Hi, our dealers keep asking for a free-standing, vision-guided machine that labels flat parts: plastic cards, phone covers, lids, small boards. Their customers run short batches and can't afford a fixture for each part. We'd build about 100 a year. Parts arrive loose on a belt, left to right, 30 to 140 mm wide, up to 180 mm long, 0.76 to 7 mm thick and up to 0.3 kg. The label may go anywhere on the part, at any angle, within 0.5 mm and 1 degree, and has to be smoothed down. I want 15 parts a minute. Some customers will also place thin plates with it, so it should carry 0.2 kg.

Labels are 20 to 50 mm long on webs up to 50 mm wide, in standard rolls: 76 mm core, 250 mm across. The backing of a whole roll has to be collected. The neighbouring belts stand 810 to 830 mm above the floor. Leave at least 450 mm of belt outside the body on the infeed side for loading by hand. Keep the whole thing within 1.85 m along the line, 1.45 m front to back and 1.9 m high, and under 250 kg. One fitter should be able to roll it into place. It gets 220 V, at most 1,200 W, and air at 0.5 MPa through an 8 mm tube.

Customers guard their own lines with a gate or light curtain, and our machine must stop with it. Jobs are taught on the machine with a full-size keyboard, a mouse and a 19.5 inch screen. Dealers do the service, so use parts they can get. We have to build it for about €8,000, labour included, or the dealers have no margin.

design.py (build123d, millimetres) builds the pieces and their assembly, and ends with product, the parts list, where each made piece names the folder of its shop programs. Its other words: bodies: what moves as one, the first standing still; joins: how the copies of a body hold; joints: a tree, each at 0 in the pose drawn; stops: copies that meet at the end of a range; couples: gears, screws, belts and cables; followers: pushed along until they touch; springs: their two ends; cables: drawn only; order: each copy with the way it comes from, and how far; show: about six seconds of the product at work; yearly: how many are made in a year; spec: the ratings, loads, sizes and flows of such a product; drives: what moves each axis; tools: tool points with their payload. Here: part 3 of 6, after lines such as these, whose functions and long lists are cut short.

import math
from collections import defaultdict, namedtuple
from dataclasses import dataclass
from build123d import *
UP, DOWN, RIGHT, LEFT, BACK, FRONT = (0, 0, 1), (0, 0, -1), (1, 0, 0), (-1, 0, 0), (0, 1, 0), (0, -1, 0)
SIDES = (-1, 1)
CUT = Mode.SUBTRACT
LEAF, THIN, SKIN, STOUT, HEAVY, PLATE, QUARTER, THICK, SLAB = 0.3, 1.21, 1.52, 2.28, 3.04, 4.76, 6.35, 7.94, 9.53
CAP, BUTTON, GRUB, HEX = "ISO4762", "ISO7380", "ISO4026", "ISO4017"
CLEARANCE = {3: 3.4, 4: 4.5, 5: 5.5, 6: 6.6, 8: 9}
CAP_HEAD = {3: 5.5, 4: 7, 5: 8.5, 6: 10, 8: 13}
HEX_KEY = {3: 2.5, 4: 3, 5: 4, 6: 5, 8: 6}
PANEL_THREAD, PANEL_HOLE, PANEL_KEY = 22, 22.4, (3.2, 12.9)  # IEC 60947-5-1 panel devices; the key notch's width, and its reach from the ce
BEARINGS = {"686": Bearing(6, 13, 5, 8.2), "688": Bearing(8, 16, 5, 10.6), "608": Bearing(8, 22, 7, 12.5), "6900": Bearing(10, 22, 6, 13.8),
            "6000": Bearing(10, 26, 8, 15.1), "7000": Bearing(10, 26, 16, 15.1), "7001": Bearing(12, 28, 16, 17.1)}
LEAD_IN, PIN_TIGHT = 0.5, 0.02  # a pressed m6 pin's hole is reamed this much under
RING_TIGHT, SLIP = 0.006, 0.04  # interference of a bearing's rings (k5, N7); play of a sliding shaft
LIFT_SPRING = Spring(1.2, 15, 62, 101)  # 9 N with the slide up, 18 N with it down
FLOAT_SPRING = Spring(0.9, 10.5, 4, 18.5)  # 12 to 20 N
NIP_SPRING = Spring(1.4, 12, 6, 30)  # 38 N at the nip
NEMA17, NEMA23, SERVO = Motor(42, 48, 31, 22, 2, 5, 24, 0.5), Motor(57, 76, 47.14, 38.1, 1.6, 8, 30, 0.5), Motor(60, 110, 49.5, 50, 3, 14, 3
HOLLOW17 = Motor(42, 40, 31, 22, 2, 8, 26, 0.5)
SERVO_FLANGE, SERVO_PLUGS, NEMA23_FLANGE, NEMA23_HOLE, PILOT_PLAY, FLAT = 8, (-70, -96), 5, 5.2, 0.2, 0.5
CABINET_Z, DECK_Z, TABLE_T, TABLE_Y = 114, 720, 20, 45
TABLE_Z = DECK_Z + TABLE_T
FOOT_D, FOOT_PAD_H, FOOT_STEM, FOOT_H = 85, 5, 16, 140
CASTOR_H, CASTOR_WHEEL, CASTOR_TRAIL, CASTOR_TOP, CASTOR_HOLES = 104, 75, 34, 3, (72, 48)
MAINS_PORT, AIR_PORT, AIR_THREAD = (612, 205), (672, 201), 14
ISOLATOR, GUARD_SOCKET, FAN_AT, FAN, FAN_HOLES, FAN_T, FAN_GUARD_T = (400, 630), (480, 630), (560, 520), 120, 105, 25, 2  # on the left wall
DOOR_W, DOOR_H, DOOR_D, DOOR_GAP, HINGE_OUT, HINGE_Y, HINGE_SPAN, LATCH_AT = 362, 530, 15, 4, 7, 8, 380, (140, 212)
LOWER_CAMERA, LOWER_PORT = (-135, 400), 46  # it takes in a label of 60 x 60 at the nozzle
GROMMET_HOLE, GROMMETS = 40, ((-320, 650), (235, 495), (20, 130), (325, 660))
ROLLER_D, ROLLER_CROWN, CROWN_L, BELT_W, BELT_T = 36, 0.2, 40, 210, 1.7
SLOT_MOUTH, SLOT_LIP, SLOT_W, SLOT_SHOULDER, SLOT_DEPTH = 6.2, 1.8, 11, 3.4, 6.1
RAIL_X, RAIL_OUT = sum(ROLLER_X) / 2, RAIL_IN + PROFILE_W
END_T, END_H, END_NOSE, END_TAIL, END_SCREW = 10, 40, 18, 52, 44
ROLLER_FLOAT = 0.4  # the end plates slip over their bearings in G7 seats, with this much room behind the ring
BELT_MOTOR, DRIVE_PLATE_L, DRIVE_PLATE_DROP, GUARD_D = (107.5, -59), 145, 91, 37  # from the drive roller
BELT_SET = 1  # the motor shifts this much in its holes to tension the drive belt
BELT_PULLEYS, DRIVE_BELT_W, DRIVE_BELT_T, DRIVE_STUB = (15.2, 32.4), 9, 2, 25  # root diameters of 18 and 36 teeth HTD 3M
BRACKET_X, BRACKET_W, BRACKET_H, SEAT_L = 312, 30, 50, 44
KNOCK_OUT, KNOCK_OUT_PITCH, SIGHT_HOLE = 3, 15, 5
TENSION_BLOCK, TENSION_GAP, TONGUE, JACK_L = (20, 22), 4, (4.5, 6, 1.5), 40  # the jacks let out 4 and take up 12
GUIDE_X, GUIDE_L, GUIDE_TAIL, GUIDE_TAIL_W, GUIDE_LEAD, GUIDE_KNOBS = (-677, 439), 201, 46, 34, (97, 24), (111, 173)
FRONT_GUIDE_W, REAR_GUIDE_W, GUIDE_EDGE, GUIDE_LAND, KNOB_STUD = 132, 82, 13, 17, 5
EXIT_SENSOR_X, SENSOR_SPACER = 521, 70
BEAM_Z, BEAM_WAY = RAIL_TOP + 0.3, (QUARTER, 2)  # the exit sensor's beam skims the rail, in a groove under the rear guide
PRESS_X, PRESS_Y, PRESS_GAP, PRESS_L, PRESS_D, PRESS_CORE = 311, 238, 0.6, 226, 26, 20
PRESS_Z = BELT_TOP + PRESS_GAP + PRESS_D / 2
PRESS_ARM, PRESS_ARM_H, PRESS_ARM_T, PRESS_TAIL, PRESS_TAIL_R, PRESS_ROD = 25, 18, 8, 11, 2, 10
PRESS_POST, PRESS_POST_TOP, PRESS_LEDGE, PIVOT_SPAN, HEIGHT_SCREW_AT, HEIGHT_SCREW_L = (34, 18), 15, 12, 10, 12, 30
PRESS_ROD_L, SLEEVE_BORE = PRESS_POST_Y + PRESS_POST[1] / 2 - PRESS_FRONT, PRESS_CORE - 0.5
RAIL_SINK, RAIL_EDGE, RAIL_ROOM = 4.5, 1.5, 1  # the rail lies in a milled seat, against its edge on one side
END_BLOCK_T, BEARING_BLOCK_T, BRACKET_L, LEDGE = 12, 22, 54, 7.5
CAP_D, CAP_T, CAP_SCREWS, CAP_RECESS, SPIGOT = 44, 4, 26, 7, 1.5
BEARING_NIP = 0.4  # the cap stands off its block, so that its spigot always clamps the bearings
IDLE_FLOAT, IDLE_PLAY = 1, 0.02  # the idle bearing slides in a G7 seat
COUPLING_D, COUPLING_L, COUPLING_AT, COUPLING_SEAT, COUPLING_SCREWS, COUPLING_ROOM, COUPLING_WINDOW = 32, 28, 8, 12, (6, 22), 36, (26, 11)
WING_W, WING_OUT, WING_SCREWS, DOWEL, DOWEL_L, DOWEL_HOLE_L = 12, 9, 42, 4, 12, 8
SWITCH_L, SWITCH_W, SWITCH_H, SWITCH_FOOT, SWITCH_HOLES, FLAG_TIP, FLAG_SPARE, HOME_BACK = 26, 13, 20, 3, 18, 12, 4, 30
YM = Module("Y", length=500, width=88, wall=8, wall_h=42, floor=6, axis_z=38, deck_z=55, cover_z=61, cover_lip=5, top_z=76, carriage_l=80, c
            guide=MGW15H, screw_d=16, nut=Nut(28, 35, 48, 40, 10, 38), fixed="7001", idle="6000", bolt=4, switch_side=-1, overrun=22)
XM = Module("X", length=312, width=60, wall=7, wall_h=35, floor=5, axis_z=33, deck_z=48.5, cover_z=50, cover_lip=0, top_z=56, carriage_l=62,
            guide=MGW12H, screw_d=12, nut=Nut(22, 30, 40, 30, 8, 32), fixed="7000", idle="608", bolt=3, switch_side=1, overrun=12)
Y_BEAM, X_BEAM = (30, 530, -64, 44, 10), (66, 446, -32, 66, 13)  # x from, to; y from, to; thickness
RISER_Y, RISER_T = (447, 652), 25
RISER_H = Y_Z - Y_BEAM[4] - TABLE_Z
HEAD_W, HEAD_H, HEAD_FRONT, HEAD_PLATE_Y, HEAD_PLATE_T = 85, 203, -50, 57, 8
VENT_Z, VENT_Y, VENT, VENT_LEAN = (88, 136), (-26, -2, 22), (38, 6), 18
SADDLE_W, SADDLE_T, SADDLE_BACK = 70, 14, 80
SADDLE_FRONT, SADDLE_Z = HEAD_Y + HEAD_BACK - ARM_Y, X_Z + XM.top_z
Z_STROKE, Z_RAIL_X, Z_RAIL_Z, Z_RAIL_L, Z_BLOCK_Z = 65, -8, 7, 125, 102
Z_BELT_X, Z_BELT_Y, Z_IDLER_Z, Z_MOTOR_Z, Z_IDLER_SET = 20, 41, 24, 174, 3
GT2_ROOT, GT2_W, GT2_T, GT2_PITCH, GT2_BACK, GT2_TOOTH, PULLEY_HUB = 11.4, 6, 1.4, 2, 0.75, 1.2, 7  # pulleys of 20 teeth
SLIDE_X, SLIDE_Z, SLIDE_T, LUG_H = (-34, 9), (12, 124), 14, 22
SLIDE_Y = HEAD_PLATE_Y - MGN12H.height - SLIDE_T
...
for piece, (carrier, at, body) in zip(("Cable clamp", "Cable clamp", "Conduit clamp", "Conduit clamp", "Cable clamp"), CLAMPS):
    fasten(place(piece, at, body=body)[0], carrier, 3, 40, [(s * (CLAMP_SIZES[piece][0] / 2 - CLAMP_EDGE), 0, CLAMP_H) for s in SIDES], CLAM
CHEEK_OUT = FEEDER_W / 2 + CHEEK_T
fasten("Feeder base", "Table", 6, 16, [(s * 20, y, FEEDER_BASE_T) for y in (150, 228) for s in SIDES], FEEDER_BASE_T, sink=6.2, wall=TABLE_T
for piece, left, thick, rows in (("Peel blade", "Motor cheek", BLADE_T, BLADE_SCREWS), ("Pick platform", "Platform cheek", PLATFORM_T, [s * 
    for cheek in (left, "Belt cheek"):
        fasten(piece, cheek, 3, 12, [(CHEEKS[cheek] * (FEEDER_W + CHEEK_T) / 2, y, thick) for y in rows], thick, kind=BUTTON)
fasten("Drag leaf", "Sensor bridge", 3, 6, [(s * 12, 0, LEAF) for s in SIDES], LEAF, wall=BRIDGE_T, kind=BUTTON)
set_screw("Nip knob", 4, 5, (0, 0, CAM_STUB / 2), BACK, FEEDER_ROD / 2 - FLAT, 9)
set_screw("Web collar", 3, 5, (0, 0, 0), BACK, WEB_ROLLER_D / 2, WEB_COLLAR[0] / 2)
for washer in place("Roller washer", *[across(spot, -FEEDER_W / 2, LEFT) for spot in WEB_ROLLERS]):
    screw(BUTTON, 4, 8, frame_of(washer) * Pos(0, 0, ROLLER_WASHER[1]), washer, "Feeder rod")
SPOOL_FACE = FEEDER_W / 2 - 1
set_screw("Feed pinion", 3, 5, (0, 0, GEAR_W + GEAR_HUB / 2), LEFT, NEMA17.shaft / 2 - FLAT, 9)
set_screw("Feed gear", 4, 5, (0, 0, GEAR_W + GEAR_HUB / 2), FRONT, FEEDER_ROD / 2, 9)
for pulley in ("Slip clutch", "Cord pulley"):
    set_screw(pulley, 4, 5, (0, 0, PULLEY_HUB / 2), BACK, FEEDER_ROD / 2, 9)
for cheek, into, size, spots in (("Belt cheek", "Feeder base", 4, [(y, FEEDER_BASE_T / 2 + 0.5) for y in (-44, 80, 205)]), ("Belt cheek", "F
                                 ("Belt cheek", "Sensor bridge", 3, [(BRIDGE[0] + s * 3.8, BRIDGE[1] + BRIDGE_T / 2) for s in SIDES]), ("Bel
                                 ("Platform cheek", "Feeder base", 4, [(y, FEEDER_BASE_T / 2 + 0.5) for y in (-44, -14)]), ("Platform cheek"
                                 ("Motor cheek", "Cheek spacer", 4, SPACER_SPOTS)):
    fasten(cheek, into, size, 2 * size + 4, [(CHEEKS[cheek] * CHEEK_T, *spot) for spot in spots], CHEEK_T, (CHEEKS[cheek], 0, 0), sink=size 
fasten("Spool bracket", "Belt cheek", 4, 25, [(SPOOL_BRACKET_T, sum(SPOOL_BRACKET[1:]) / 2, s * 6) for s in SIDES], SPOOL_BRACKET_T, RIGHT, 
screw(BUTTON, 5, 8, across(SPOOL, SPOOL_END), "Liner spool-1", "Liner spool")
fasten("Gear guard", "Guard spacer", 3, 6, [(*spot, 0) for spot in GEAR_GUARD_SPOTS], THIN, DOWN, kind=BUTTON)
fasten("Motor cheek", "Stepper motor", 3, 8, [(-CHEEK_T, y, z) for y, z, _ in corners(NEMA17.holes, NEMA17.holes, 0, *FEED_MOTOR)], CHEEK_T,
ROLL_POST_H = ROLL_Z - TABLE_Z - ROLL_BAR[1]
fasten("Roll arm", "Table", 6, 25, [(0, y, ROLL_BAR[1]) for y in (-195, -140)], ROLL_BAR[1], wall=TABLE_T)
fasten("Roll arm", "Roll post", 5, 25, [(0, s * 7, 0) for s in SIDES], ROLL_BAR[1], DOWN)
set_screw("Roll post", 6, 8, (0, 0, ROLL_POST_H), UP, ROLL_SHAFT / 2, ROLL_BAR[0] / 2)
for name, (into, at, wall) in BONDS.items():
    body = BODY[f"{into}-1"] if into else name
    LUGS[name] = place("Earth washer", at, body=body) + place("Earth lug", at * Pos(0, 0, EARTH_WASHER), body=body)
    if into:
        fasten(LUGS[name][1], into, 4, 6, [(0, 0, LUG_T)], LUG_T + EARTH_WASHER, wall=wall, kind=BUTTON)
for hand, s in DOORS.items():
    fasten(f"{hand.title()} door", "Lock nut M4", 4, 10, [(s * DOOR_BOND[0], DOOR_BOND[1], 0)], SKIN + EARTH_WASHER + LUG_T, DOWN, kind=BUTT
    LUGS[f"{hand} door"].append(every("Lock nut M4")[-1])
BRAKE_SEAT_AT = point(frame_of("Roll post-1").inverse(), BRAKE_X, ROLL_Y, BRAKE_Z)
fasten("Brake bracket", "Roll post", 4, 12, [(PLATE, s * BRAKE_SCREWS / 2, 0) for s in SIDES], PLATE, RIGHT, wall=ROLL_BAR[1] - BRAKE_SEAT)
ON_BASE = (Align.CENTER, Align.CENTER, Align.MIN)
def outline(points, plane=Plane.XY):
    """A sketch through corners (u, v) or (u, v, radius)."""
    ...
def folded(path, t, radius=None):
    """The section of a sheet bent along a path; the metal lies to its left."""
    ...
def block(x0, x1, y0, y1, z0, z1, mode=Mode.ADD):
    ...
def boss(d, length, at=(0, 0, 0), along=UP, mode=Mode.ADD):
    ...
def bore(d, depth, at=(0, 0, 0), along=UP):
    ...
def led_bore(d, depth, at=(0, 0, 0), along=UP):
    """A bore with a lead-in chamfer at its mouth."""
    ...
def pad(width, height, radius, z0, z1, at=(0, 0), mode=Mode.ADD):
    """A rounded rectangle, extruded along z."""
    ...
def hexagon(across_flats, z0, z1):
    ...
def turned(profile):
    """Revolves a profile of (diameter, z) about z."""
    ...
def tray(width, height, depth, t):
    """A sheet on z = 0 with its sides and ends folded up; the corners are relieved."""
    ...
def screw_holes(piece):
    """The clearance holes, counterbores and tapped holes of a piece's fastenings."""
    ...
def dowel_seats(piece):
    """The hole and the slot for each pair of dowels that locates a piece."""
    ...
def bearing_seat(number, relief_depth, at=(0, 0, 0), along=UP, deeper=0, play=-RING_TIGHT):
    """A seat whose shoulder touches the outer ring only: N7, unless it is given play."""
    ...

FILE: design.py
def make_end_plate():
    with BuildPart() as plate:
        pad(END_NOSE + END_TAIL, END_H, 4, 0, END_T, ((END_TAIL - END_NOSE) / 2, 0))
        bearing_seat("6900", 1, deeper=ROLLER_FLOAT, play=IDLE_PLAY)
        with GridLocations(0, KNOCK_OUT_PITCH, 1, 3):
            Hole(KNOCK_OUT / 2)
        screw_holes("End plate")
    return plate.part


def make_drive_plate():
    with BuildPart() as plate:
        pad(END_NOSE + DRIVE_PLATE_L, END_H / 2 + DRIVE_PLATE_DROP, 4, 0, END_T, ((DRIVE_PLATE_L - END_NOSE) / 2, (DRIVE_PLATE_DROP - END_H / 2) / 2))
        bearing_seat("6900", END_T)
        led_bore(NEMA23.pilot + BELT_SET + PILOT_PLAY, END_T, (BELT_MOTOR[0], -BELT_MOTOR[1], 0))
        screw_holes("Drive plate")
    return plate.part


def make_drive_guard():
    with BuildPart() as guard:
        tray(*GUARD, GUARD_D, THIN)
        screw_holes("Drive guard")
    return guard.part


def make_tension_block():
    """Two tongues in the rail's slot keep it from swivelling under the jack."""
    with BuildPart() as pusher:
        pad(*TENSION_BLOCK, 1, 0, END_T, (0, 4))
        with Locations((0, 0, -TONGUE[2])), GridLocations(TENSION_BLOCK[0] - TONGUE[0], 0, 2, 1):
            Box(*TONGUE, align=ON_BASE)
        screw_holes("Tension block")
    return pusher.part


def shaft_end(number, face, stub=0):
    size = BEARINGS[number]
    journal, shoulder, seat_end = size.bore + RING_TIGHT, size.bore + 2, face + 1 + size.width
    steps = [(shoulder, face), (shoulder, face + 1), (journal, face + 1)]
    d, tip = (FEEDER_ROD - SLIP, face + 1 + stub) if stub else (journal, seat_end)
    return steps + [(journal, seat_end), (d, seat_end + 1)] * bool(stub) + [(d, tip - 0.5), (d - 1, tip), (0, tip)]


def roller_profile(d, length, number, stubs=(0, 0), crown=0):
    ends = [[(d, length / 2 - CROWN_L)] * bool(crown) + [(d - 2 * crown, length / 2 - 0.5), (d - 2 * crown - 1, length / 2)] + shaft_end(number, length / 2, stub) for stub in stubs]
    return [(dia, -z) for dia, z in ends[0][::-1]] + ends[1]


DRIVE_ROLLER = roller_profile(ROLLER_D, 2 * RAIL_OUT - 2, "6900", (0, DRIVE_STUB), ROLLER_CROWN)
IDLE_ROLLER = roller_profile(ROLLER_D, 2 * RAIL_OUT - 2, "6900", crown=ROLLER_CROWN)
PRESS_ROLLER = roller_profile(PRESS_CORE, PRESS_L, "686")
CAPSTAN_ROLLER = roller_profile(CAPSTAN_D, FEEDER_W - 2, "688", (FEEDER_STUB, FEEDER_STUB))

LINER_SPOOL = [(0, -SPOOL_FACE), (SPOOL_D - 4, -SPOOL_FACE), (SPOOL_D, 2 - SPOOL_FACE), (SPOOL_D, SPOOL_FACE - 0.5), (SPOOL_D - 1, SPOOL_FACE), *shaft_end("688", SPOOL_FACE, CHEEK_T + SPOOL_BRACKET_T)]
PULLEY_SCREW = RAIL_OUT + END_T + 1 + PULLEY_HUB / 2
ROLLER_FLAT = (FLAT - NEMA23.shaft / 2, PULLEY_SCREW - 4, PULLEY_SCREW + 4)  # x, and z from and to


def make_drive_roller():
    with BuildPart() as roller:
        turned(DRIVE_ROLLER)
        block(-ROLLER_D, ROLLER_FLAT[0], -ROLLER_D, ROLLER_D, *ROLLER_FLAT[1:], CUT)
    return roller.part


def make_idle_roller():
    with BuildPart() as roller:
        turned(IDLE_ROLLER)
    return roller.part


def make_conveyor_seat():
    with BuildPart() as seat:
        block(-BRACKET_W / 2, BRACKET_W / 2, 0, SEAT_L, 0, SEAT_H)
        screw_holes("Conveyor seat")
    return seat.part


def make_conveyor_bracket():
    with BuildPart() as bracket:
        pad(BRACKET_W, BRACKET_H, 2, 0, END_T, (0, BRACKET_H / 2))
        bore(SIGHT_HOLE, END_T, (0, SEAT_H - 4, 0))
        screw_holes("Conveyor bracket")
    return bracket.part


def guide_plate(width, inward):
    edge = [(0, -GUIDE_EDGE, 3), (GUIDE_L, -GUIDE_EDGE, 3), (GUIDE_L, width - GUIDE_TAIL_W, 10), (GUIDE_L + GUIDE_TAIL, width - GUIDE_TAIL_W, 3),
            (GUIDE_L + GUIDE_TAIL, width, 3), (GUIDE_LEAD[0], width, 30), (0, width - GUIDE_LEAD[1], 3)]
    travel = width - GUIDE_LAND
    extrude(outline([(x, inward * y, r) for x, y, r in edge]), PLATE)
    with BuildSketch() as slots:
        with Locations(*[(x, inward * travel / 2) for x in GUIDE_KNOBS]):
            SlotOverall(travel + KNOB_STUD + 0.2, CLEARANCE[KNOB_STUD], rotation=90)
    extrude(slots.sketch, PLATE, mode=CUT)


def make_front_guide():
    with BuildPart() as guide:
        guide_plate(FRONT_GUIDE_W, 1)
    return guide.part


BEAM_X = EXIT_SENSOR_X - GUIDE_X[1]


def make_rear_guide():
    with BuildPart() as guide:
        guide_plate(REAR_GUIDE_W, -1)
        block(BEAM_X - BEAM_WAY[0] / 2, BEAM_X + BEAM_WAY[0] / 2, -REAR_GUIDE_W, GUIDE_EDGE, 0, BEAM_WAY[1], CUT)
    return guide.part


PIVOT_H = PRESS_Z - TABLE_Z


def make_press_post():
    """The height screw rests on its ledge, and the arm's tail meets the ledge when the roller is fully raised."""
    width, thick = PRESS_POST
    with BuildPart() as post:
        Box(width, thick, PIVOT_H + PRESS_POST_TOP, align=ON_BASE)
        block(-width / 2, width / 2, -thick / 2 - PRESS_ARM_T, 0, 0, PIVOT_H - PRESS_LEDGE)
        bearing_seat("6900", thick, (0, thick / 2, PIVOT_H), FRONT, PIVOT_SPAN)
        screw_holes("Press post")
    return post.part


def shaft_profile(d, length):
    return [(0, 0), (d - 1, 0), (d, 0.5), (d, length - 0.5), (d - 1, length), (0, length)]


PRESS_JOURNAL = PRESS_ROD_L - PRESS_POST[1]
PRESS_FLATS = [(z + 1, z + PRESS_ARM_T - 1) for z in (0, PRESS_L + 2 + PRESS_ARM_T)]


def make_press_rod():
    with BuildPart() as rod:
        turned(shaft_profile(PRESS_ROD - SLIP, PRESS_ROD_L))
        boss(PRESS_ROD + RING_TIGHT, PRESS_POST[1] - LEAD_IN, (0, 0, PRESS_JOURNAL))
        for ends in PRESS_FLATS:
            block(-PRESS_ROD, FLAT - PRESS_ROD / 2, -PRESS_ROD, PRESS_ROD, *ends, CUT)
    return rod.part


def make_press_arm():
    nose, tail, half = -10, PRESS_ARM + PRESS_TAIL, PRESS_ARM_H / 2
    with BuildPart() as arm:
        extrude(outline([(nose, -half, 8), (tail, -half, PRESS_TAIL_R), (tail, half, PRESS_TAIL_R), (nose, half, 8)]), PRESS_ARM_T)
        bearing_seat("686", PRESS_ARM_T)
        led_bore(PRESS_ROD, PRESS_ARM_T, (PRESS_ARM, 0, 0))
        screw_holes("Press arm")
    return arm.part


def make_press_core():
    with BuildPart() as core:
        turned(PRESS_ROLLER)
    return core.part


def make_press_sleeve():
    with BuildPart() as sleeve:
        Cylinder(PRESS_D / 2, PRESS_L)
        Hole(SLEEVE_BORE / 2)
    return sleeve.part


# ---------------------------------------------------------------- linear modules


def make_riser():
    with BuildPart() as riser:
        Box(YM.width, RISER_T, RISER_H, align=ON_BASE)
        screw_holes("Riser")
    return riser.part


def make_y_beam():
    with BuildPart() as beam:
        block(*Y_BEAM[:4], -Y_BEAM[4], 0)
        dowel_seats("Y beam")
        screw_holes("Y beam")
    return beam.part


def make_x_beam():
    with BuildPart() as beam:
        block(*X_BEAM[:4], -X_BEAM[4], 0)
        dowel_seats("X beam")
        screw_holes("X beam")
    return beam.part


def channel_section(m, stock=0):
    """The extrusion, with stock on its underside."""
    inside, floor = m.width / 2 - m.wall, m.floor + RAIL_EDGE
    half = [(m.width / 2, -stock), (m.width / 2, m.wall_h - 1.5), (m.width / 2 - 1.5, m.wall_h), (inside, m.wall_h), (inside, floor + 1.5), (inside - 1.5, floor)]
    return outline(half + [(-y, z) for y, z in half[::-1]], Plane.YZ)


def rail_seat(m):
    return -m.guide.rail_w / 2, m.guide.rail_w / 2 + RAIL_ROOM


def module_channel(m):
    with BuildPart() as base:
        extrude(channel_section(m), m.length)
        block(0, m.length, *rail_seat(m), m.floor, m.wall_h, CUT)
        screw_holes(f"{m.name} channel")
    return base.part


def under_cover(m, rise=0):
    """The outline of a module's end, under the cover and its lips."""
    shoulder, top = m.cover_half - m.cover_lip - SKIN, m.cover_z + rise
    half = [(m.width / 2, 0), (m.width / 2, top - (m.width / 2 - shoulder)), (shoulder, top)] if m.cover_lip else [(m.width / 2, 0), (m.width / 2, top)]
    return half + [(-y, z) for y, z in half[::-1]]


def module_end_block(m):
    with BuildPart() as end:
        extrude(outline(under_cover(m), Plane.YZ), -END_BLOCK_T)
        bearing_seat(m.idle, 1, (0, 0, m.axis_z), LEFT, IDLE_FLOAT, IDLE_PLAY)
        bore(BEARINGS[m.idle].bore + 2, END_BLOCK_T, (0, 0, m.axis_z), LEFT)
        dowel_seats(f"{m.name} end block")
        screw_holes(f"{m.name} end block")
    return end.part


def module_bearing_block(m):
    with BuildPart() as end:
        extrude(outline(under_cover(m), Plane.YZ), BEARING_BLOCK_T)
        extrude(outline(under_cover(m, m.axis_z + SERVO.square / 2 - m.cover_z), Plane.YZ.offset(LEDGE)), BEARING_BLOCK_T - LEDGE)
        bearing_seat(m.fixed, BEARING_BLOCK_T, (BEARING_BLOCK_T, 0, m.axis_z), LEFT, SPIGOT - BEARING_NIP)
        dowel_seats(f"{m.name} bearing block")
        screw_holes(f"{m.name} bearing block")
    return end.part


def cap_profile(m):
    spigot, rim = BEARINGS[m.fixed].outside - SLIP, CAP_D - SLIP
    return [(0, -SPIGOT), (spigot - 0.6, -SPIGOT), (spigot, 0.3 - SPIGOT), (spigot, 0), (rim, 0), (rim, CAP_T - 0.5), (rim - 1, CAP_T), (0, CAP_T)]


def module_bearing_cap(m):
    """Its spigot clamps the fixed bearings' outer rings, and its rim centres the motor bracket."""
    with BuildPart() as cap:
        turned(cap_profile(m))
        Hole(BEARINGS[m.fixed].outside / 2 - 2)
        screw_holes(f"{m.name} bearing cap")
    return cap.part


def module_motor_bracket(m):
    """It seats on the bearing block's face; the window lets a key reach the coupling's screws, but no finger."""
    with BuildPart() as bracket:
        pad(SERVO.square, SERVO.square, 3, 0, BRACKET_L)
        bore(COUPLING_ROOM, BRACKET_L)
        led_bore(CAP_D, CAP_RECESS)
        led_bore(SERVO.pilot + PILOT_PLAY, SERVO.pilot_h + 0.5, (0, 0, BRACKET_L), DOWN)
        with BuildSketch(Plane.YZ):
            with Locations((0, COUPLING_AT + sum(COUPLING_SCREWS) / 2)):
                SlotOverall(*COUPLING_WINDOW, rotation=90)
        extrude(amount=-SERVO.square, mode=CUT)
        screw_holes(f"{m.name} motor bracket")
    return bracket.part


def module_carriage(m):
    belly, wing = m.width / 2 - m.wall - 1.5, m.wing_y + WING_W / 2
    half = [(belly, m.seat_z), (belly, m.wall_h + 2), (wing, m.wall_h + 2), (wing, m.top_z), (wing - WING_W, m.top_z), (wing - WING_W, m.deck_z)]
    with BuildPart() as carriage:
        extrude(outline(half + [(-y, z) for y, z in half[::-1]], Plane.YZ), m.carriage_l / 2, both=True)
        bore(m.screw_d + 3, m.carriage_l, (m.carriage_l / 2, 0, m.axis_z), LEFT)
        led_bore(m.nut.d + PILOT_PLAY, m.nut.length + 1, (m.carriage_l / 2, 0, m.axis_z), LEFT)
        for s in SIDES:
            bore(DOWEL - PIN_TIGHT, m.top_z - m.wall_h, (0, s * m.wing_y, m.top_z), DOWN)
        screw_holes(f"{m.name} carriage")
    return carriage.part


def module_cover(m):
    top = m.cover_half - m.cover_lip - (1 if m.cover_lip else 0)
    lip = [(top + m.cover_lip, -m.cover_lip)] * bool(m.cover_lip)
    with BuildPart() as cover:
        section = folded([(-y, z) for y, z in lip] + [(-top, 0), (top, 0)] + lip, SKIN)
        extrude(outline(section, Plane.YZ.offset(-END_BLOCK_T)), m.length + END_BLOCK_T + LEDGE - 0.5)
        screw_holes(f"{m.name} cover")
    return cover.part


def module_flag(m):
    blade, low, high = -m.switch_side * FLAG_REACH[m.name], m.wall_h + 3, m.wall_h + 15
    with BuildPart() as flag:
        block(min(-16, blade - m.blade_half), 16, low, high, 0, THIN)
        block(blade - m.blade_half, blade + m.blade_half, FLAG_TIP, low, 0, THIN)
        screw_holes(f"{m.name} flag")
    return flag.part


def make_y_channel():
    return module_channel(YM)


def make_y_end_block():
    return module_end_block(YM)


def make_y_bearing_block():
    return module_bearing_block(YM)


def make_y_bearing_cap():
    return module_bearing_cap(YM)


def make_y_motor_bracket():
    return module_motor_bracket(YM)


def make_y_carriage():
    return module_carriage(YM)


def make_y_cover():
    return module_cover(YM)


def make_y_flag():
    return module_flag(YM)


def make_x_channel():
    return module_channel(XM)


def make_x_end_block():
    return module_end_block(XM)


def make_x_bearing_block():
    return module_bearing_block(XM)


def make_x_bearing_cap():
    return module_bearing_cap(XM)


def make_x_motor_bracket():
    return module_motor_bracket(XM)


def make_x_carriage():
    return module_carriage(XM)


def make_x_cover():
    return module_cover(XM)


def make_x_flag():
    return module_flag(XM)


# ---------------------------------------------------------------- head


def make_saddle():
    with BuildPart() as saddle:
        block(-SADDLE_W / 2, SADDLE_W / 2, SADDLE_FRONT, SADDLE_BACK, 0, SADDLE_T)
        dowel_seats("Saddle")
        screw_holes("Saddle")
    return saddle.part


def make_head_plate():
    with BuildPart() as plate:
        pad(HEAD_W, HEAD_H, 1, 0, HEAD_PLATE_T, (0, HEAD_H / 2))
        led_bore(NEMA17.pilot + PILOT_PLAY, HEAD_PLATE_T, (Z_BELT_X, Z_MOTOR_Z, 0))
        with BuildSketch():  # the idler slides here to tension the belt
            with Locations((Z_BELT_X, Z_IDLER_Z)):
                SlotOverall(CLEARANCE[5] + 2 * Z_IDLER_SET, CLEARANCE[5], rotation=90)
        extrude(amount=HEAD_PLATE_T, mode=CUT)
        screw_holes("Head plate")
    return plate.part


def make_z_slide():
    (left, right), (low, high) = SLIDE_X, SLIDE_Z
    with BuildPart() as slide:
        extrude(outline([(left, low), (right, low), (right, high - LUG_H - 8, 8), (LUG_X, high - LUG_H), (LUG_X, high), (left, high)]), SLIDE_T)
        with BuildSketch():
            with Locations((STOP_PIN[0], STOP_PIN[1] + Z_STROKE / 2)):
                SlotOverall(Z_STROKE + STOP_PIN_D, STOP_PIN_D + 1, rotation=90)
        extrude(amount=SLIDE_T, mode=CUT)
        screw_holes("Z slide")
    return slide.part


BELT_SEAT = Z_BELT_Y - GT2_W / 2 - 1 - SLIDE_Y
CLAMP_GROOVES = [(k - 4.5) * GT2_PITCH for k in range(10)]


def make_belt_clamp():
    """Its grooves take ten teeth of the belt."""
    with BuildPart() as clamp:
        block(0, SLIDE_T + 1, -LUG_H / 2, LUG_H / 2, 0, BELT_CLAMP_T)
        block(BELT_SEAT, SLIDE_T + 1, -LUG_H / 2, LUG_H / 2, 0, GT2_BACK, CUT)
        with BuildSketch():
            with Locations(*[(BELT_SEAT + SLIDE_T / 2, y) for y in CLAMP_GROOVES]):
                SlotOverall(SLIDE_T, GT2_TOOTH)
        extrude(amount=GT2_T, mode=CUT)
        screw_holes("Belt clamp")
    return clamp.part


def make_z_flag():
    with BuildPart() as flag:
        pad(46, 11, 1, 0, THIN, (-2, 0))
        screw_holes("Z flag")
    return flag.part


def make_motor_shelf():
    half, back = HOLLOW17.square / 2, SLIDE_Y + SLIDE_T
    with BuildPart() as shelf:
        extrude(outline([(-half, -half, 3), (half, -half, 3), (half, half, 3), (SLIDE_X[1], half, 7), (SLIDE_X[1], back), (-half, back)]), R_SHELF_T)
        led_bore(HOLLOW17.pilot + PILOT_PLAY, R_SHELF_T, (0, 0, R_SHELF_T), DOWN)
        screw_holes("Motor shelf")
    return shelf.part


HOLDER = [(0, 0), (HOLDER_NECK - 1, 0), (HOLDER_NECK, 0.5), (HOLDER_NECK, HOLDER_NECK_H), (HOLDER_D - 2, HOLDER_NECK_H), (HOLDER_D, HOLDER_NECK_H + 1),
          (HOLDER_D, HOLDER_H - 1), (HOLDER_D - 2, HOLDER_H), (0, HOLDER_H)]
STEM, STEM_TOP = STEM_D - SLIP, NOZZLE_HEAD + STEM_OUT + STEM_IN
NOZZLE = [(0, 0), (NOZZLE_D, 0), (NOZZLE_D, NOZZLE_HEAD - 1), (NOZZLE_D - 2, NOZZLE_HEAD), (STEM, NOZZLE_HEAD), (STEM, STEM_TOP - 0.5), (STEM - 1, STEM_TOP), (0, STEM_TOP)]
KEY_SLOT_Z = NOZZLE_HEAD + STEM_OUT + KEY_PIN_Z - FLOAT / 2  # the slot ends the float both ways


def make_nozzle_holder():
    with BuildPart() as holder:
        turned(HOLDER)
        bore(SEAL_WAY, HOLDER_H)
        bore(STEM_D, STEM_BORE_L)
        bore(HOLLOW17.shaft, HOLDER_H, (0, 0, SHAFT_END_Z - HOLDER_Z))
        bore(SEAL_D, SEAL_GAP, (0, 0, SHAFT_END_Z - HOLDER_Z), DOWN)  # the shaft stops on the shoulder and squeezes the O-ring 20%
        bore(KEY_PIN - PIN_TIGHT, HOLDER_NECK, (-HOLDER_NECK / 2, 0, KEY_PIN_Z), RIGHT)
        screw_holes("Nozzle holder")
    return holder.part


def make_nozzle():
    with BuildPart() as nozzle:
        turned(NOZZLE)
        Hole(NOZZLE_BORE / 2)
        bore(*STEM_WAY, (0, 0, STEM_TOP), DOWN)  # the air passes both sides of the pin
        with BuildSketch(Plane.YZ):
            with Locations((0, KEY_SLOT_Z)):
                SlotOverall(KEY_PIN + FLOAT, KEY_PIN + KEY_PLAY, rotation=90)
        extrude(amount=STEM_D, both=True, mode=CUT)
    return nozzle.part


def coil(spring, length):
    return make_ring(spring.outer - 2 * spring.wire, spring.outer, length)


def make_lift_spring():
    return coil(LIFT_SPRING, LIFT_SPRING_L)


def make_float_spring():
    return coil(FLOAT_SPRING, FLOAT_SPRING_L)


def make_nozzle_pad():
    with BuildPart() as face:
        with BuildSketch():
            Circle(NOZZLE_D / 2)
            Circle(PAD_HOLE / 2, mode=CUT)
            for turn in (0, 60, 120):
                SlotOverall(*PAD_SLOTS, rotation=turn, mode=CUT)
        extrude(amount=NOZZLE_PAD_T)
    return face.part


LEAD_NOTCH = (COVER[1] / 2 - 42, COVER[2] - 46)  # its corner: it is open to the rear, so the cover comes off past the leads


def head_vents():
    with BuildSketch(Plane.YZ) as vents:
        with Locations(*[(z - COVER[1] / 2, y - HEAD_FRONT) for z in VENT_Z for y in VENT_Y]):
            SlotOverall(*VENT, rotation=-VENT_LEAN)
    return vents.sketch


def make_head_cheek():  # the cover is too deep to fold both sides, so its left side is welded on
    width, height, depth = COVER
    with BuildPart() as cheek:
        block(width / 2 - THIN, width / 2, -height / 2, height / 2, 0, depth)
        extrude(head_vents(), width, mode=CUT)
        screw_holes("Head cheek")
    return cheek.part


def make_head_cover():
    width, height, depth = COVER
    relief, seam = 3 * THIN, width / 2 - THIN
    with BuildPart() as cover:
        extrude(outline(folded([(-width / 2, depth), (-width / 2, 0), (seam, 0)], THIN), Plane.XZ.offset(relief - height / 2)), height - relief)
        extrude(outline(folded([(0, 0), (height / 2, 0), (height / 2, depth)], THIN), Plane.YZ.offset(relief - width / 2)), width - THIN - relief)
        block(THIN + 0.4 - width / 2, 0, height / 2 - THIN, height / 2, relief, depth)
        block(-width / 2, THIN - width / 2, 0, height / 2, relief, depth)
        extrude(head_vents(), -width, mode=CUT)
        block(-width / 2, THIN - width / 2, LEAD_NOTCH[0], height / 2, LEAD_NOTCH[1], depth, CUT)
        screw_holes("Head cover")
    return cover.part


def make_edge_strip():
    (width, height, depth), (y, z) = COVER, LEAD_NOTCH
    with BuildPart() as strip:
        block(-1 - width / 2, THIN + 1 - width / 2, y - 4, height / 2 - 3, z - 4, depth - HEAD_PLATE_T - 1)
        block(-width, 0, y + 1, height, z + 1, depth, CUT)
        block(-width / 2, THIN - width / 2, 0, y, 0, depth, CUT)
        block(-width / 2, THIN - width / 2, 0, height, 0, z, CUT)
    return strip.part


# ---------------------------------------------------------------- label feeder and roll stand


def make_feeder_base():
    with BuildPart() as base:
        block(-FEEDER_W / 2, FEEDER_W / 2, *FEEDER_SPAN, 0, FEEDER_BASE_T)
        bore(NIP_SEAT_D, NIP_SEATS[0], (0, NIP_SPRING_Y, FEEDER_BASE_T), DOWN)
        screw_holes("Feeder base")
    return base.part


def make_motor_cheek():
    """It lies inside the loop of web and liner, carried by the spacer and the blade."""
    (front, rear), foot, chin = MOTOR_CHEEK, MOTOR_CHEEK_FOOT, MOTOR_CHEEK_CHIN
    with BuildPart() as cheek:
        extrude(outline([(front, CHEEK_SEAT), (front, foot + chin, 10), (front + chin, foot, 10), (rear, foot, 10), (rear, CHEEK_SEAT, 3)], Plane.YZ), -CHEEK_T)
        bearing_seat("688", CHEEK_T, (0, *CAPSTAN), LEFT)
        led_bore(NEMA17.pilot + PILOT_PLAY, CHEEK_T, (0, *FEED_MOTOR), LEFT)
        dowel_seats("Motor cheek")
        screw_holes("Motor cheek")
    return cheek.part


def make_platform_cheek():
    with BuildPart() as cheek:
        block(-CHEEK_T, 0, FEEDER_SPAN[0], -PLATFORM_GAP, 0, CHEEK_SEAT)
        led_bore(FEEDER_ROD, CHEEK_T, (0, *CAM), LEFT)
        screw_holes("Platform cheek")
    return cheek.part


def make_belt_cheek():
    front, rear, tail_h = FEEDER_SPAN[0], SPOOL[0] + SPOOL_RIM, SPOOL[1] + SPOOL_RIM
    edge = [(front, 0), (rear, 0, 3), (rear, tail_h, 10), (FEEDER_SPAN[1], tail_h, 30), (CHEEK_HUMP[1], CHEEK_H, 15), (CHEEK_HUMP[0], CHEEK_H, 3), (CHEEK_HUMP[0], CHEEK_SEAT, CHEEK_R), (front, CHEEK_SEAT)]
    with BuildPart() as cheek:
        extrude(outline(edge, Plane.YZ), CHEEK_T)
        for spot in (CAPSTAN, SPOOL):
            bearing_seat("688", CHEEK_T, (0, *spot), RIGHT)
        for d, spot in ((FEEDER_ROD, CAM), (MOTOR_LEAD_HOLE, MOTOR_LEAD)):
            led_bore(d, CHEEK_T, (0, *spot), RIGHT)
        dowel_seats("Belt cheek")
        screw_holes("Belt cheek")
    return cheek.part


def make_cheek_spacer():
    with BuildPart() as spacer:
        Box(FEEDER_W, *CHEEK_SPACER)
        screw_holes("Cheek spacer")
    return spacer.part


def make_pinch_fork():
    """A lever that the nip spring lifts, and the cam presses down by its neck."""
    heel, hub, tip, gap = FORK_PIVOT[0] - FORK_T / 2, (FEEDER_W - END_PLAY) / 2, PINCH[0] + FORK_T / 2, (PINCH_L + END_PLAY) / 2 + 1
    half = [(hub, heel, 1), (hub, heel + FORK_T, 1), (FORK_NECK / 2, heel + FORK_T, CHEEK_R), (FORK_NECK / 2, FORK_BAR[0], CHEEK_R), (FORK_W / 2, FORK_BAR[0], 3),
            (FORK_W / 2, tip, 1), (gap, tip, 1), (gap, FORK_BAR[1], CHEEK_R)]
    with BuildPart() as fork:
        extrude(outline(half + [(-x, y, r) for x, y, r in half[::-1]]), FORK_T)
        bore(NIP_SEAT_D, NIP_SEATS[1], (0, NIP_SPRING_Y, 0))
        screw_holes("Pinch fork")
    return fork.part


def make_nip_spring():
    return coil(NIP_SPRING, NIP_SPRING_L)


def cam_end(tip):
    shoulder, journal = (FEEDER_W - END_PLAY) / 2, FEEDER_ROD - SLIP
    return [(CAM_D, shoulder - 0.5), (CAM_D - 1, shoulder), (journal, shoulder), (journal, tip - 0.5), (journal - 1, tip), (0, tip)]


NIP_CAM = [(d, -z) for d, z in cam_end(CHEEK_OUT + 1 + CAM_STUB)[::-1]] + cam_end(CHEEK_OUT)
KNOB_FLAT = [s * 4 - CHEEK_OUT - 1 - CAM_STUB / 2 for s in SIDES]


def make_nip_cam():
    with BuildPart() as cam:
        turned(NIP_CAM)
        block(-CAM_D, CAM_D, -CAM_D, CAM_FLAT - CAM_D / 2, -CAM_FLAT_L / 2, CAM_FLAT_L / 2, CUT)
        block(-CAM_D, CAM_D, -CAM_D, FLAT - FEEDER_ROD / 2, *KNOB_FLAT, CUT)
    return cam.part


def make_spool_bracket():
    """It reaches over the pulley with the overhung spool's second bearing."""
    (nose, foot, heel), half = SPOOL_BRACKET, SPOOL_BRACKET_W / 2
    with BuildPart() as bracket:
        block(SPOOL_BRACKET_T - CHEEK_T, SPOOL_BRACKET_T, nose, heel, -half, half)
        block(0, SPOOL_BRACKET_T, foot, heel, -half, half)
        bearing_seat("688", CHEEK_T, (SPOOL_BRACKET_T, 0, 0), LEFT)
        screw_holes("Spool bracket")
    return bracket.part


def make_gear_guard():
    with BuildPart() as guard:
        tray(*GEAR_GUARD, THIN)
        screw_holes("Gear guard")
    return guard.part


def make_peel_blade():
    heel = (BLADE_T - BLADE_LAND) / math.tan(math.radians(BLADE_ANGLE))
    with BuildPart() as blade:
        extrude(outline([(heel, 0), (BLADE_L, 0), (BLADE_L, BLADE_T), (0, BLADE_T), (0, BLADE_T - BLADE_LAND)], Plane.YZ), CHEEK_OUT, both=True)
        screw_holes("Peel blade")
    return blade.part


def make_pick_platform():
    width, depth, pitch, count = PLATFORM_GROOVE
    with BuildPart() as platform:
        Box(2 * CHEEK_OUT, PLATFORM_L, PLATFORM_T, align=ON_BASE)
        with Locations((0, 0, PLATFORM_T)), GridLocations(pitch, 0, count, 1):
            Box(width, PLATFORM_L, 2 * depth, mode=CUT)
        screw_holes("Pick platform")
    return platform.part


def make_sensor_bridge():
    with BuildPart() as bridge:
        Box(FEEDER_W, BRIDGE_W, BRIDGE_T, align=ON_BASE)
        screw_holes("Sensor bridge")
    return bridge.part


def make_drag_leaf():
    """Its toe presses the web on the blade."""
    knee, drop = -BRIDGE_W / 2 - 2, BRIDGE[1] + BRIDGE_T - PEEL_Z
    with BuildPart() as leaf:
        extrude(outline(folded([(knee - 2 * drop - 6, -drop), (knee - 2 * drop, -drop), (knee, 0), (BRIDGE_W / 2, 0)], LEAF, 2), Plane.YZ), LEAF_W / 2, both=True)
        bore(9, LEAF)
        screw_holes("Drag leaf")
    return leaf.part


def make_feeder_rod():
    with BuildPart() as rod:
        Cylinder(FEEDER_ROD / 2, FEEDER_W)
        screw_holes("Feeder rod")
    return rod.part


def make_web_roller():
    with BuildPart() as roller:
        Cylinder(WEB_ROLLER_D / 2, FEEDER_W - END_PLAY)
        Hole(WEB_ROLLER_BORE / 2)
    return roller.part


def make_web_collar():
    with BuildPart() as collar:
        Cylinder(WEB_COLLAR[0] / 2, WEB_COLLAR[1])
        chamfer(collar.edges().filter_by(GeomType.CIRCLE), LEAD_IN)
        Hole(WEB_COLLAR[2] / 2)
        screw_holes("Web collar")
    return collar.part


def make_capstan():
    with BuildPart() as capstan:
        turned(CAPSTAN_ROLLER)
    return capstan.part


def make_liner_spool():
    with BuildPart() as spool:
        turned(LINER_SPOOL)
        with GridLocations(SPOOL_D, 0, 2, 1):
            Box(2 * CLIP_GROOVE[1], CLIP_GROOVE[0], FEEDER_W, mode=CUT)
        screw_holes("Liner spool")
    return spool.part


def make_liner_clip():
    """Its legs pinch the liner's first turn in the spool's grooves; drawn out, they leave the coil slack."""
    with BuildPart() as clip:
        with BuildLine(Plane.XZ):
            Line((CLIP_R, CLIP_LEG), (CLIP_R, 0))
            ThreePointArc((CLIP_R, 0), (0, -CLIP_R), (-CLIP_R, 0))
            Line((-CLIP_R, 0), (-CLIP_R, CLIP_LEG))
        with BuildSketch(Plane.XY.offset(CLIP_LEG)), Locations((CLIP_R, 0)):
            Circle(CLIP_WIRE / 2)
        sweep()
    return clip.part


def make_spool_flange():
    with BuildPart() as flange:
        with BuildSketch():
            Circle(SPOOL_FLANGE_D / 2)
            Circle(CLEARANCE[KNOB_STUD] / 2, mode=CUT)
            with PolarLocations(CLIP_R, 2):
                Circle(CLIP_WIRE / 2 + 1, mode=CUT)
        extrude(amount=SKIN)
    return flange.part


def make_roll_arm():
    width, thick = ROLL_BAR
    with BuildPart() as arm:
        block(-width / 2, width / 2, width / 2 - ROLL_ARM_L, width / 2, 0, thick)
        screw_holes("Roll arm")
    return arm.part


def make_roll_post():
    width, thick = ROLL_BAR
    with BuildPart() as post:
        Box(thick, width, ROLL_POST_H + width / 2, align=ON_BASE)
        led_bore(ROLL_SHAFT, thick, (-thick / 2, 0, ROLL_POST_H), RIGHT)
        with Locations(BRAKE_SEAT_AT):
            Box(BRAKE_SEAT, width, BRAKE_BRACKET_W + BRAKE_SEAT_PLAY, align=(Align.MIN, Align.CENTER, Align.CENTER), mode=CUT)
        screw_holes("Roll post")
    return post.part


def make_roll_shaft():
    with BuildPart() as shaft:
        turned(shaft_profile(ROLL_SHAFT - SLIP, ROLL_SHAFT_L))
    return shaft.part


def make_roll_collar():
    with BuildPart() as collar:
        Cylinder(COLLAR_D / 2, COLLAR_L)
        chamfer(collar.edges().filter_by(GeomType.CIRCLE), COLLAR_CHAMFER)
        Hole(ROLL_SHAFT / 2)
        screw_holes("Roll collar")
    return collar.part


def make_brake_bracket():
    """It reaches round behind the liner spool, and leaves the web's way open to the left."""
    section = folded([(PLATE, -ROLL_BAR[0] / 2), (PLATE, BRAKE_REACH), (FEEDER_X - BRAKE_X - BRAKE_LEAF_W / 2, BRAKE_REACH)], PLATE, BRAKE_BRACKET_R)
    with BuildPart() as bracket:
        extrude(outline(section), BRAKE_BRACKET_W / 2, both=True)
        fillet(bracket.edges().filter_by(Axis.X).group_by(Axis.Y)[0] + bracket.edges().filter_by(Axis.Y).group_by(Axis.X)[0], BRAKE_CORNER)
        screw_holes("Brake bracket")
    return bracket.part


def make_brake_leaf():
    """It follows the roll as that shrinks, and presses less as it gets lighter."""
    rise = math.radians(BRAKE_RISE)
    path = [(-BRAKE_LEAF_L * math.cos(rise), BRAKE_KNEE + BRAKE_LEAF_L * math.sin(rise)), (0, BRAKE_KNEE), (0, -BRAKE_BRACKET_W / 2)]
    with BuildPart() as leaf:
        extrude(outline(folded(path, BRAKE_LEAF_T, BRAKE_KNEE_R), Plane.YZ), BRAKE_LEAF_W / 2, both=True)
        fillet(leaf.edges().group_by(SortBy.LENGTH)[0], BRAKE_CORNER)
        screw_holes("Brake leaf")
    return leaf.part


def make_brake_shoe():
    """Its crown rolls on the rim as the leaf bends."""
    with BuildPart() as shoe:
        with BuildSketch(Plane.YZ):
            Circle(BRAKE_SHOE_R)
            Rectangle(2 * BRAKE_SHOE_R, BRAKE_SHOE_R, align=(Align.CENTER, Align.MAX), mode=CUT)
        extrude(amount=BRAKE_SHOE_T / 2, both=True)
    return shoe.part

# ---------------------------------------------------------------- bought parts, to catalogue sizes


def make_screw(piece):
    kind, sizes = STANDARD[piece].split(" M")
    d, length = map(int, sizes.split("x"))
    head, key = {CAP: (d, HEX_KEY[d]), BUTTON: (0.55 * d, (d + 1) / 2), GRUB: (0, d / 2)}[kind]
    top = {CAP: [(CAP_HEAD[d], 0), (CAP_HEAD[d], head)], BUTTON: [(1.9 * d, 0), (1.9 * d, 0.15 * head), (1.6 * d, 0.6 * head), (d, head)], GRUB: []}[kind]
    with BuildPart() as bolt:
        turned([(0, -length), (d - 0.8, -length), (d, 0.4 - length), (d, 0), *top, (0, head)])
        with BuildSketch(Plane.XY.offset(head)):
            RegularPolygon(key / 2, 6, major_radius=False)
        extrude(amount=-0.45 * d, mode=CUT)
    return bolt.part


def make_hexagon_screw(d, length, across_flats, head):
    with BuildPart() as bolt:
        turned([(0, -length), (d - 0.8, -length), (d, 0.4 - length), (d, 0), (0, 0)])
        hexagon(across_flats, 0, head)
    return bolt.part


def make_ring(inside, outside, length):
    with BuildPart() as ring:
        boss(outside, length)
        bore(inside, length)
    return ring.part


def make_inner_ring(number):
    size = BEARINGS[number]
    return make_ring(size.bore, size.race, size.width)


def make_outer_ring(number):
    size = BEARINGS[number]
    return make_ring(size.race + 0.1, size.outside, size.width)


def make_nut(d, across_flats, height, collar=0):
    with BuildPart() as nut:
        hexagon(across_flats, 0, height)
        if collar:
            boss(across_flats - 0.5, collar, (0, 0, height))
        bore(d, height + collar)
    return nut.part


def make_locknut(m):
    size = BEARINGS[m.fixed]
    with BuildPart() as nut:
        boss(size.bore + 4, 2)
        hexagon(size.bore + 6, 2, 8)
        bore(size.bore, 8)
    return nut.part


T_NUT = (0.6, 5.3)  # its top and foot under the profile's face


def make_t_nut():
    neck, wide = SLOT_MOUTH / 2 - 0.2, SLOT_W / 2 - 0.5
    half = [(neck, -T_NUT[0]), (neck, -SLOT_LIP), (wide, -SLOT_LIP), (wide, -SLOT_SHOULDER), (wide - T_NUT[1] + SLOT_SHOULDER, -T_NUT[1])]
    with BuildPart() as nut:
        extrude(outline(half + [(-y, z) for y, z in half[::-1]], Plane.YZ), 5, both=True)
        Hole(5 / 2)
    return nut.part


def make_pin(d, length):
    with BuildPart() as pin:
        turned(shaft_profile(d, length))
    return pin.part


def make_levelling_foot():
    with BuildPart() as foot:
        turned([(0, FOOT_PAD_H), (FOOT_D, FOOT_PAD_H), (FOOT_D, 16), (FOOT_D - 6, 20), (34, 34), (FOOT_STEM, 34), (FOOT_STEM, FOOT_H), (0, FOOT_H)])
        hexagon(24, 34, 46)
    return foot.part


def make_foot_pad():
    with BuildPart() as sole:
        boss(FOOT_D - 5, FOOT_PAD_H)
    return sole.part


def make_castor_plate():
    with BuildPart() as plate:
        pad(CASTOR_HOLES[0] + 20, CASTOR_HOLES[1] + 18, 8, -CASTOR_TOP, 0)
        boss(56, 10, along=DOWN)
        screw_holes("Castor plate")
    return plate.part


def make_castor_fork():
    axle = CASTOR_WHEEL / 2 - CASTOR_H
    with BuildPart() as fork:
        extrude(outline([(-24, -16), (24, -16), (CASTOR_TRAIL + 16, axle - 11, 9), (CASTOR_TRAIL - 6, axle - 11, 9)], Plane.XZ), 20, both=True)
        block(-30, 60, -17, 17, -CASTOR_H, -20, CUT)
        boss(62, 10, (0, 0, -10), DOWN)
        boss(10, 40, (CASTOR_TRAIL, -20, axle), BACK)
        for s in SIDES:
            boss(16, 6, (CASTOR_TRAIL, s * 20, axle), (0, s, 0))
    return fork.part


def make_castor_wheel():
    with BuildPart() as wheel:
        Cylinder(CASTOR_WHEEL / 2, 30)
        fillet(wheel.edges().filter_by(GeomType.CIRCLE), 7)
        for s in SIDES:
            bore(52, 3, (0, 0, s * 15), (0, 0, -s))
        Cylinder(12, 33.8)
        Hole(5.05)
    return wheel.part


def make_hinge_pin():
    with BuildPart() as half:
        boss(10, 30, along=DOWN)
        boss(5.9, 20)
        block(-2, 2, -HINGE_Y, 0, -30, -1)
    return half.part


def make_hinge_socket():
    with BuildPart() as half:
        boss(10, 30)
        block(0, HINGE_OUT, -2, 2, 1, 30)
        bore(6, 22)
    return half.part


def panel_neck(length=12):
    """The M22 neck, with the lug that lies in the hole's notch."""
    width, reach = PANEL_KEY
    boss(PANEL_THREAD, length, along=DOWN)
    block(0, reach - 0.2, 0.1 - width / 2, width / 2 - 0.1, 0.2 - SKIN, 0)


def panel_device(flange, height, neck=12):
    turned([(0, 0), (flange, 0), (flange, height - 1), (flange - 2, height), (0, height)])
    panel_neck(neck)


def make_latch_barrel():
    with BuildPart() as barrel:
        panel_device(28, 4, 16)
        Hole(6.05)
    return barrel.part


def make_latch_spindle():
    with BuildPart() as spindle:
        boss(12, DOOR_D + SKIN + 4, (0, 0, 4), DOWN)
        boss(20, 4, (0, 0, 4))
        pad(36, 7, 3, 8, 22)
        screw_holes("Latch spindle")
    return spindle.part


def make_latch_cam():
    with BuildPart() as cam:
        pad(58, 18, 6, 0, 3, (20, 0))
        for s in SIDES:  # ramps draw the door in
            extrude(outline([(s * 10, 0), (s * 3, 0), (s * 10, 1.8)], Plane.YZ.offset(25)), 30, mode=CUT)
        screw_holes("Latch cam")
    return cam.part


def make_stop_button():  # its contact blocks clip on behind the panel
    with BuildPart() as button:
        panel_device(30, 14)
        turned([(0, 14), (40, 14), (40, 22), (30, 28), (0, 29)])
        boss(19, 45, along=DOWN)
    return button.part


def make_reset_button():
    with BuildPart() as button:
        panel_device(30, 10)
        boss(22, 12)
    return button.part


def make_guard_socket():
    with BuildPart() as socket:
        panel_device(28, 4, 24)
        bore(12, 12, (0, 0, 4), DOWN)  # IEC 61076-2-101 M12
    return socket.part


def make_isolator():  # its contact block clips on behind the panel
    with BuildPart() as switch:
        panel_device(48, 12)
        pad(44, 10, 3, 12, 28)
        boss(19, 45, along=DOWN)
    return switch.part


def make_mains_inlet():
    with BuildPart() as inlet:
        panel_device(38, 3, 24)
        bore(17, 18, (0, 0, 3), DOWN)
    return inlet.part


def make_start_box():
    with BuildPart() as box:
        panel_neck()
        pad(44, 40, 3, 0, 48)
        boss(22, 3, (0, 0, 48))
    return box.part


def make_key_switch():
    with BuildPart() as switch:
        panel_device(28, 26)
        pad(3, 20, 1, 26, 50)
    return switch.part


def make_air_inlet():
    with BuildPart() as inlet:
        boss(AIR_THREAD, 24, along=DOWN)
        hexagon(17, 0, 4)
        Hole(8 / 2)
    return inlet.part


def make_fan():
    with BuildPart() as fan:
        pad(FAN, FAN, 6, 0, FAN_T + FAN_GUARD_T)
        bore(FAN - 5, FAN_T)
        with BuildSketch(Plane.XY.offset(FAN_T)):  # finger guard
            for rise in range(-45, 46, 9):
                with Locations((0, rise)):
                    SlotOverall(2 * round(math.sqrt((FAN / 2 - 5) ** 2 - rise ** 2)), 7)
        extrude(amount=FAN_GUARD_T, mode=CUT)
        boss(42, FAN_T - 3, (0, 0, 3))
        with Locations((0, 0, 14)), PolarLocations(39, 7):
            Box(39, 20, 1.5, rotation=(45, 0, 0))
        screw_holes("Fan")
    return fan.part


def make_grommet():
    with BuildPart() as grommet:
        turned([(GROMMET_HOLE - 4, -TABLE_T), (GROMMET_HOLE + 1, -TABLE_T), (GROMMET_HOLE + 1, 0), (GROMMET_HOLE + 6, 0), (GROMMET_HOLE + 4, 2), (GROMMET_HOLE - 4, 2)])
    return grommet.part


def make_sheet_grommet(hole, way=0):
    """Its lip snaps behind the sheet."""
    with BuildPart() as grommet:
        turned([(way, -SKIN - 2), (hole - 1, -SKIN - 2), (hole + 1.4, -SKIN), (hole, -SKIN), (hole, 0), (hole + 5, 0), (hole + 3, 1.5), (way, 1.5)])
    return grommet.part


KEY = 19  # ISO 9241 key pitch; each row lists its keys' widths from the left, gaps negative
KEY_ROWS = ([1.25] * 3 + [6.25] + [1.25] * 4 + [-0.25, 1, 1, 1, -0.25, 2, 1, 1], [2.25] + [1] * 10 + [2.75, -1.25, 1, -1.25] + [1] * 4, [1.75] + [1] * 11 + [2.25, -3.5] + [1] * 4,
            [1.5] + [1] * 12 + [1.5, -0.25, 1, 1, 1, -0.25] + [1] * 4, [1] * 13 + [2, -0.25, 1, 1, 1, -0.25] + [1] * 4, [1, -1] + [1, 1, 1, 1, -0.5] * 2 + [1] * 4 + [-0.25, 1, 1, 1])


def make_keyboard():
    width, depth, front, back = 450, 148, 14, 24
    with BuildPart() as keyboard:
        extrude(outline([(0, 0), (depth, 0), (depth, back, 4), (0, front, 4)], Plane.YZ), width / 2, both=True)
        keys = defaultdict(list)
        for row, widths in enumerate(KEY_ROWS):
            x = -22.5 * KEY / 2
            for units in widths:
                keys[units].append((x + units * KEY / 2, 22 + row * KEY + 8 * (row == 5)))
                x += abs(units) * KEY
        with BuildSketch(Plane((0, 0, front - 1), RIGHT, (0, front - back, depth))):
            for units in (u for u in keys if u > 0):
                with Locations(*keys[units]):
                    Rectangle(units * KEY - 4, KEY - 4)
        extrude(amount=8)
    return keyboard.part


def make_mouse_mat():
    with BuildPart() as mat:
        pad(228, 200, 5, 0, 2)
    return mat.part


def make_mouse():
    with BuildPart() as mouse:
        for z, half_w, half_l, y in ((0, 29, 55, 0), (10, 32, 58, 0), (22, 29, 50, -3), (32, 20, 33, -9), (37, 7, 12, -13)):
            with BuildSketch(Plane.XY.offset(z)), Locations((0, y)):
                Ellipse(half_w, half_l)
        loft()
        block(-0.5, 0.5, 10, 60, 20, 40, CUT)
        boss(20, 7, (-3.5, 28, 24), RIGHT)
    return mouse.part


def eared_case(piece, size):
    width, height, depth = size
    pad(width, height, 2, 0, depth)
    pad(min(width, 30), height + 2 * EAR, 2, 0, EAR_T)
    screw_holes(piece)


def make_drive(piece, size):
    """A motor drive: cooling fins on one side, power and signal plugs on its face."""
    width, height, depth = size
    with BuildPart() as drive:
        eared_case(piece, size)
        with Locations(*[(width / 2, 0, z) for z in range(12, depth - 20, 10)]):
            Box(12, height, 5, mode=CUT)
        for s in SIDES:
            pad(10, height / 3, 1, depth, depth + 12, (0, s * height / 4))
    return drive.part


def make_cased_unit(piece, size):
    with BuildPart() as unit:
        eared_case(piece, size)
    return unit.part


def make_air_regulator():
    with BuildPart() as regulator:
        eared_case("Air regulator", REGULATOR)
        boss(30, 60, (0, 0, 28), RIGHT)
        boss(34, 95, (0, 0, 28), LEFT)
        boss(36, 16, (0, 0, REGULATOR[2]))
    return regulator.part


def make_coaxial_light():
    with BuildPart() as light:
        eared_case("Coaxial light", COAXIAL)
        bore(LOWER_PORT, COAXIAL[2])
    return light.part


def make_din_rail():
    half = [(13.5, 0), (13.5, DIN_H - 1), (DIN_W / 2, DIN_H - 1), (DIN_W / 2, DIN_H), (12.5, DIN_H), (12.5, 1)]
    with BuildPart() as rail:
        extrude(outline(half + [(-y, z) for y, z in half[::-1]], Plane.YZ), DIN_L / 2, both=True)
        screw_holes("DIN rail")
    return rail.part


def make_din_unit(piece):
    width, height, depth = DIN_UNITS[piece][1]
    half = [(DIN_W / 2, 0), (DIN_W / 2, -1), (DIN_W / 2 - 0.6, -1), (DIN_W / 2 + 0.5, -4), (height / 2, -4), (height / 2, depth - 18), (height / 4, depth - 18), (height / 4, depth)]
    with BuildPart() as unit:
        extrude(outline(half + [(-y, z) for y, z in half[::-1]], Plane.YZ), width / 2, both=True)
        with Locations((0, 0, depth - 18)), GridLocations(11, 0.75 * height, width // 11, 2):
            Cylinder(3, 8, mode=CUT)
    return unit.part


def make_spacer(piece, length, across_flats=5.5):
    with BuildPart() as spacer:
        hexagon(across_flats, 0, length)
        boss(*STUDS[piece], along=DOWN)
        screw_holes(piece)
    return spacer.part


def make_computer():
    with BuildPart() as computer:
        pad(*PC[:2], 4, 0, PC[2])
        pad(PC[0] - 20, PC[1] + 2 * EAR, 3, 0, EAR_T)
        with Locations((0, 0, PC[2])), GridLocations(20, 0, 13, 1):
            Box(10, PC[1], 16, mode=CUT)
        screw_holes("Computer")
    return computer.part


def make_earth_washer():  # DIN 6798 A, its teeth bite through the paint
    with BuildPart() as washer:
        boss(8, EARTH_WASHER)
        bore(4.3, EARTH_WASHER)
        with PolarLocations(4, 12):
            Box(2, 0.5, EARTH_WASHER, align=ON_BASE, mode=CUT)
    return washer.part
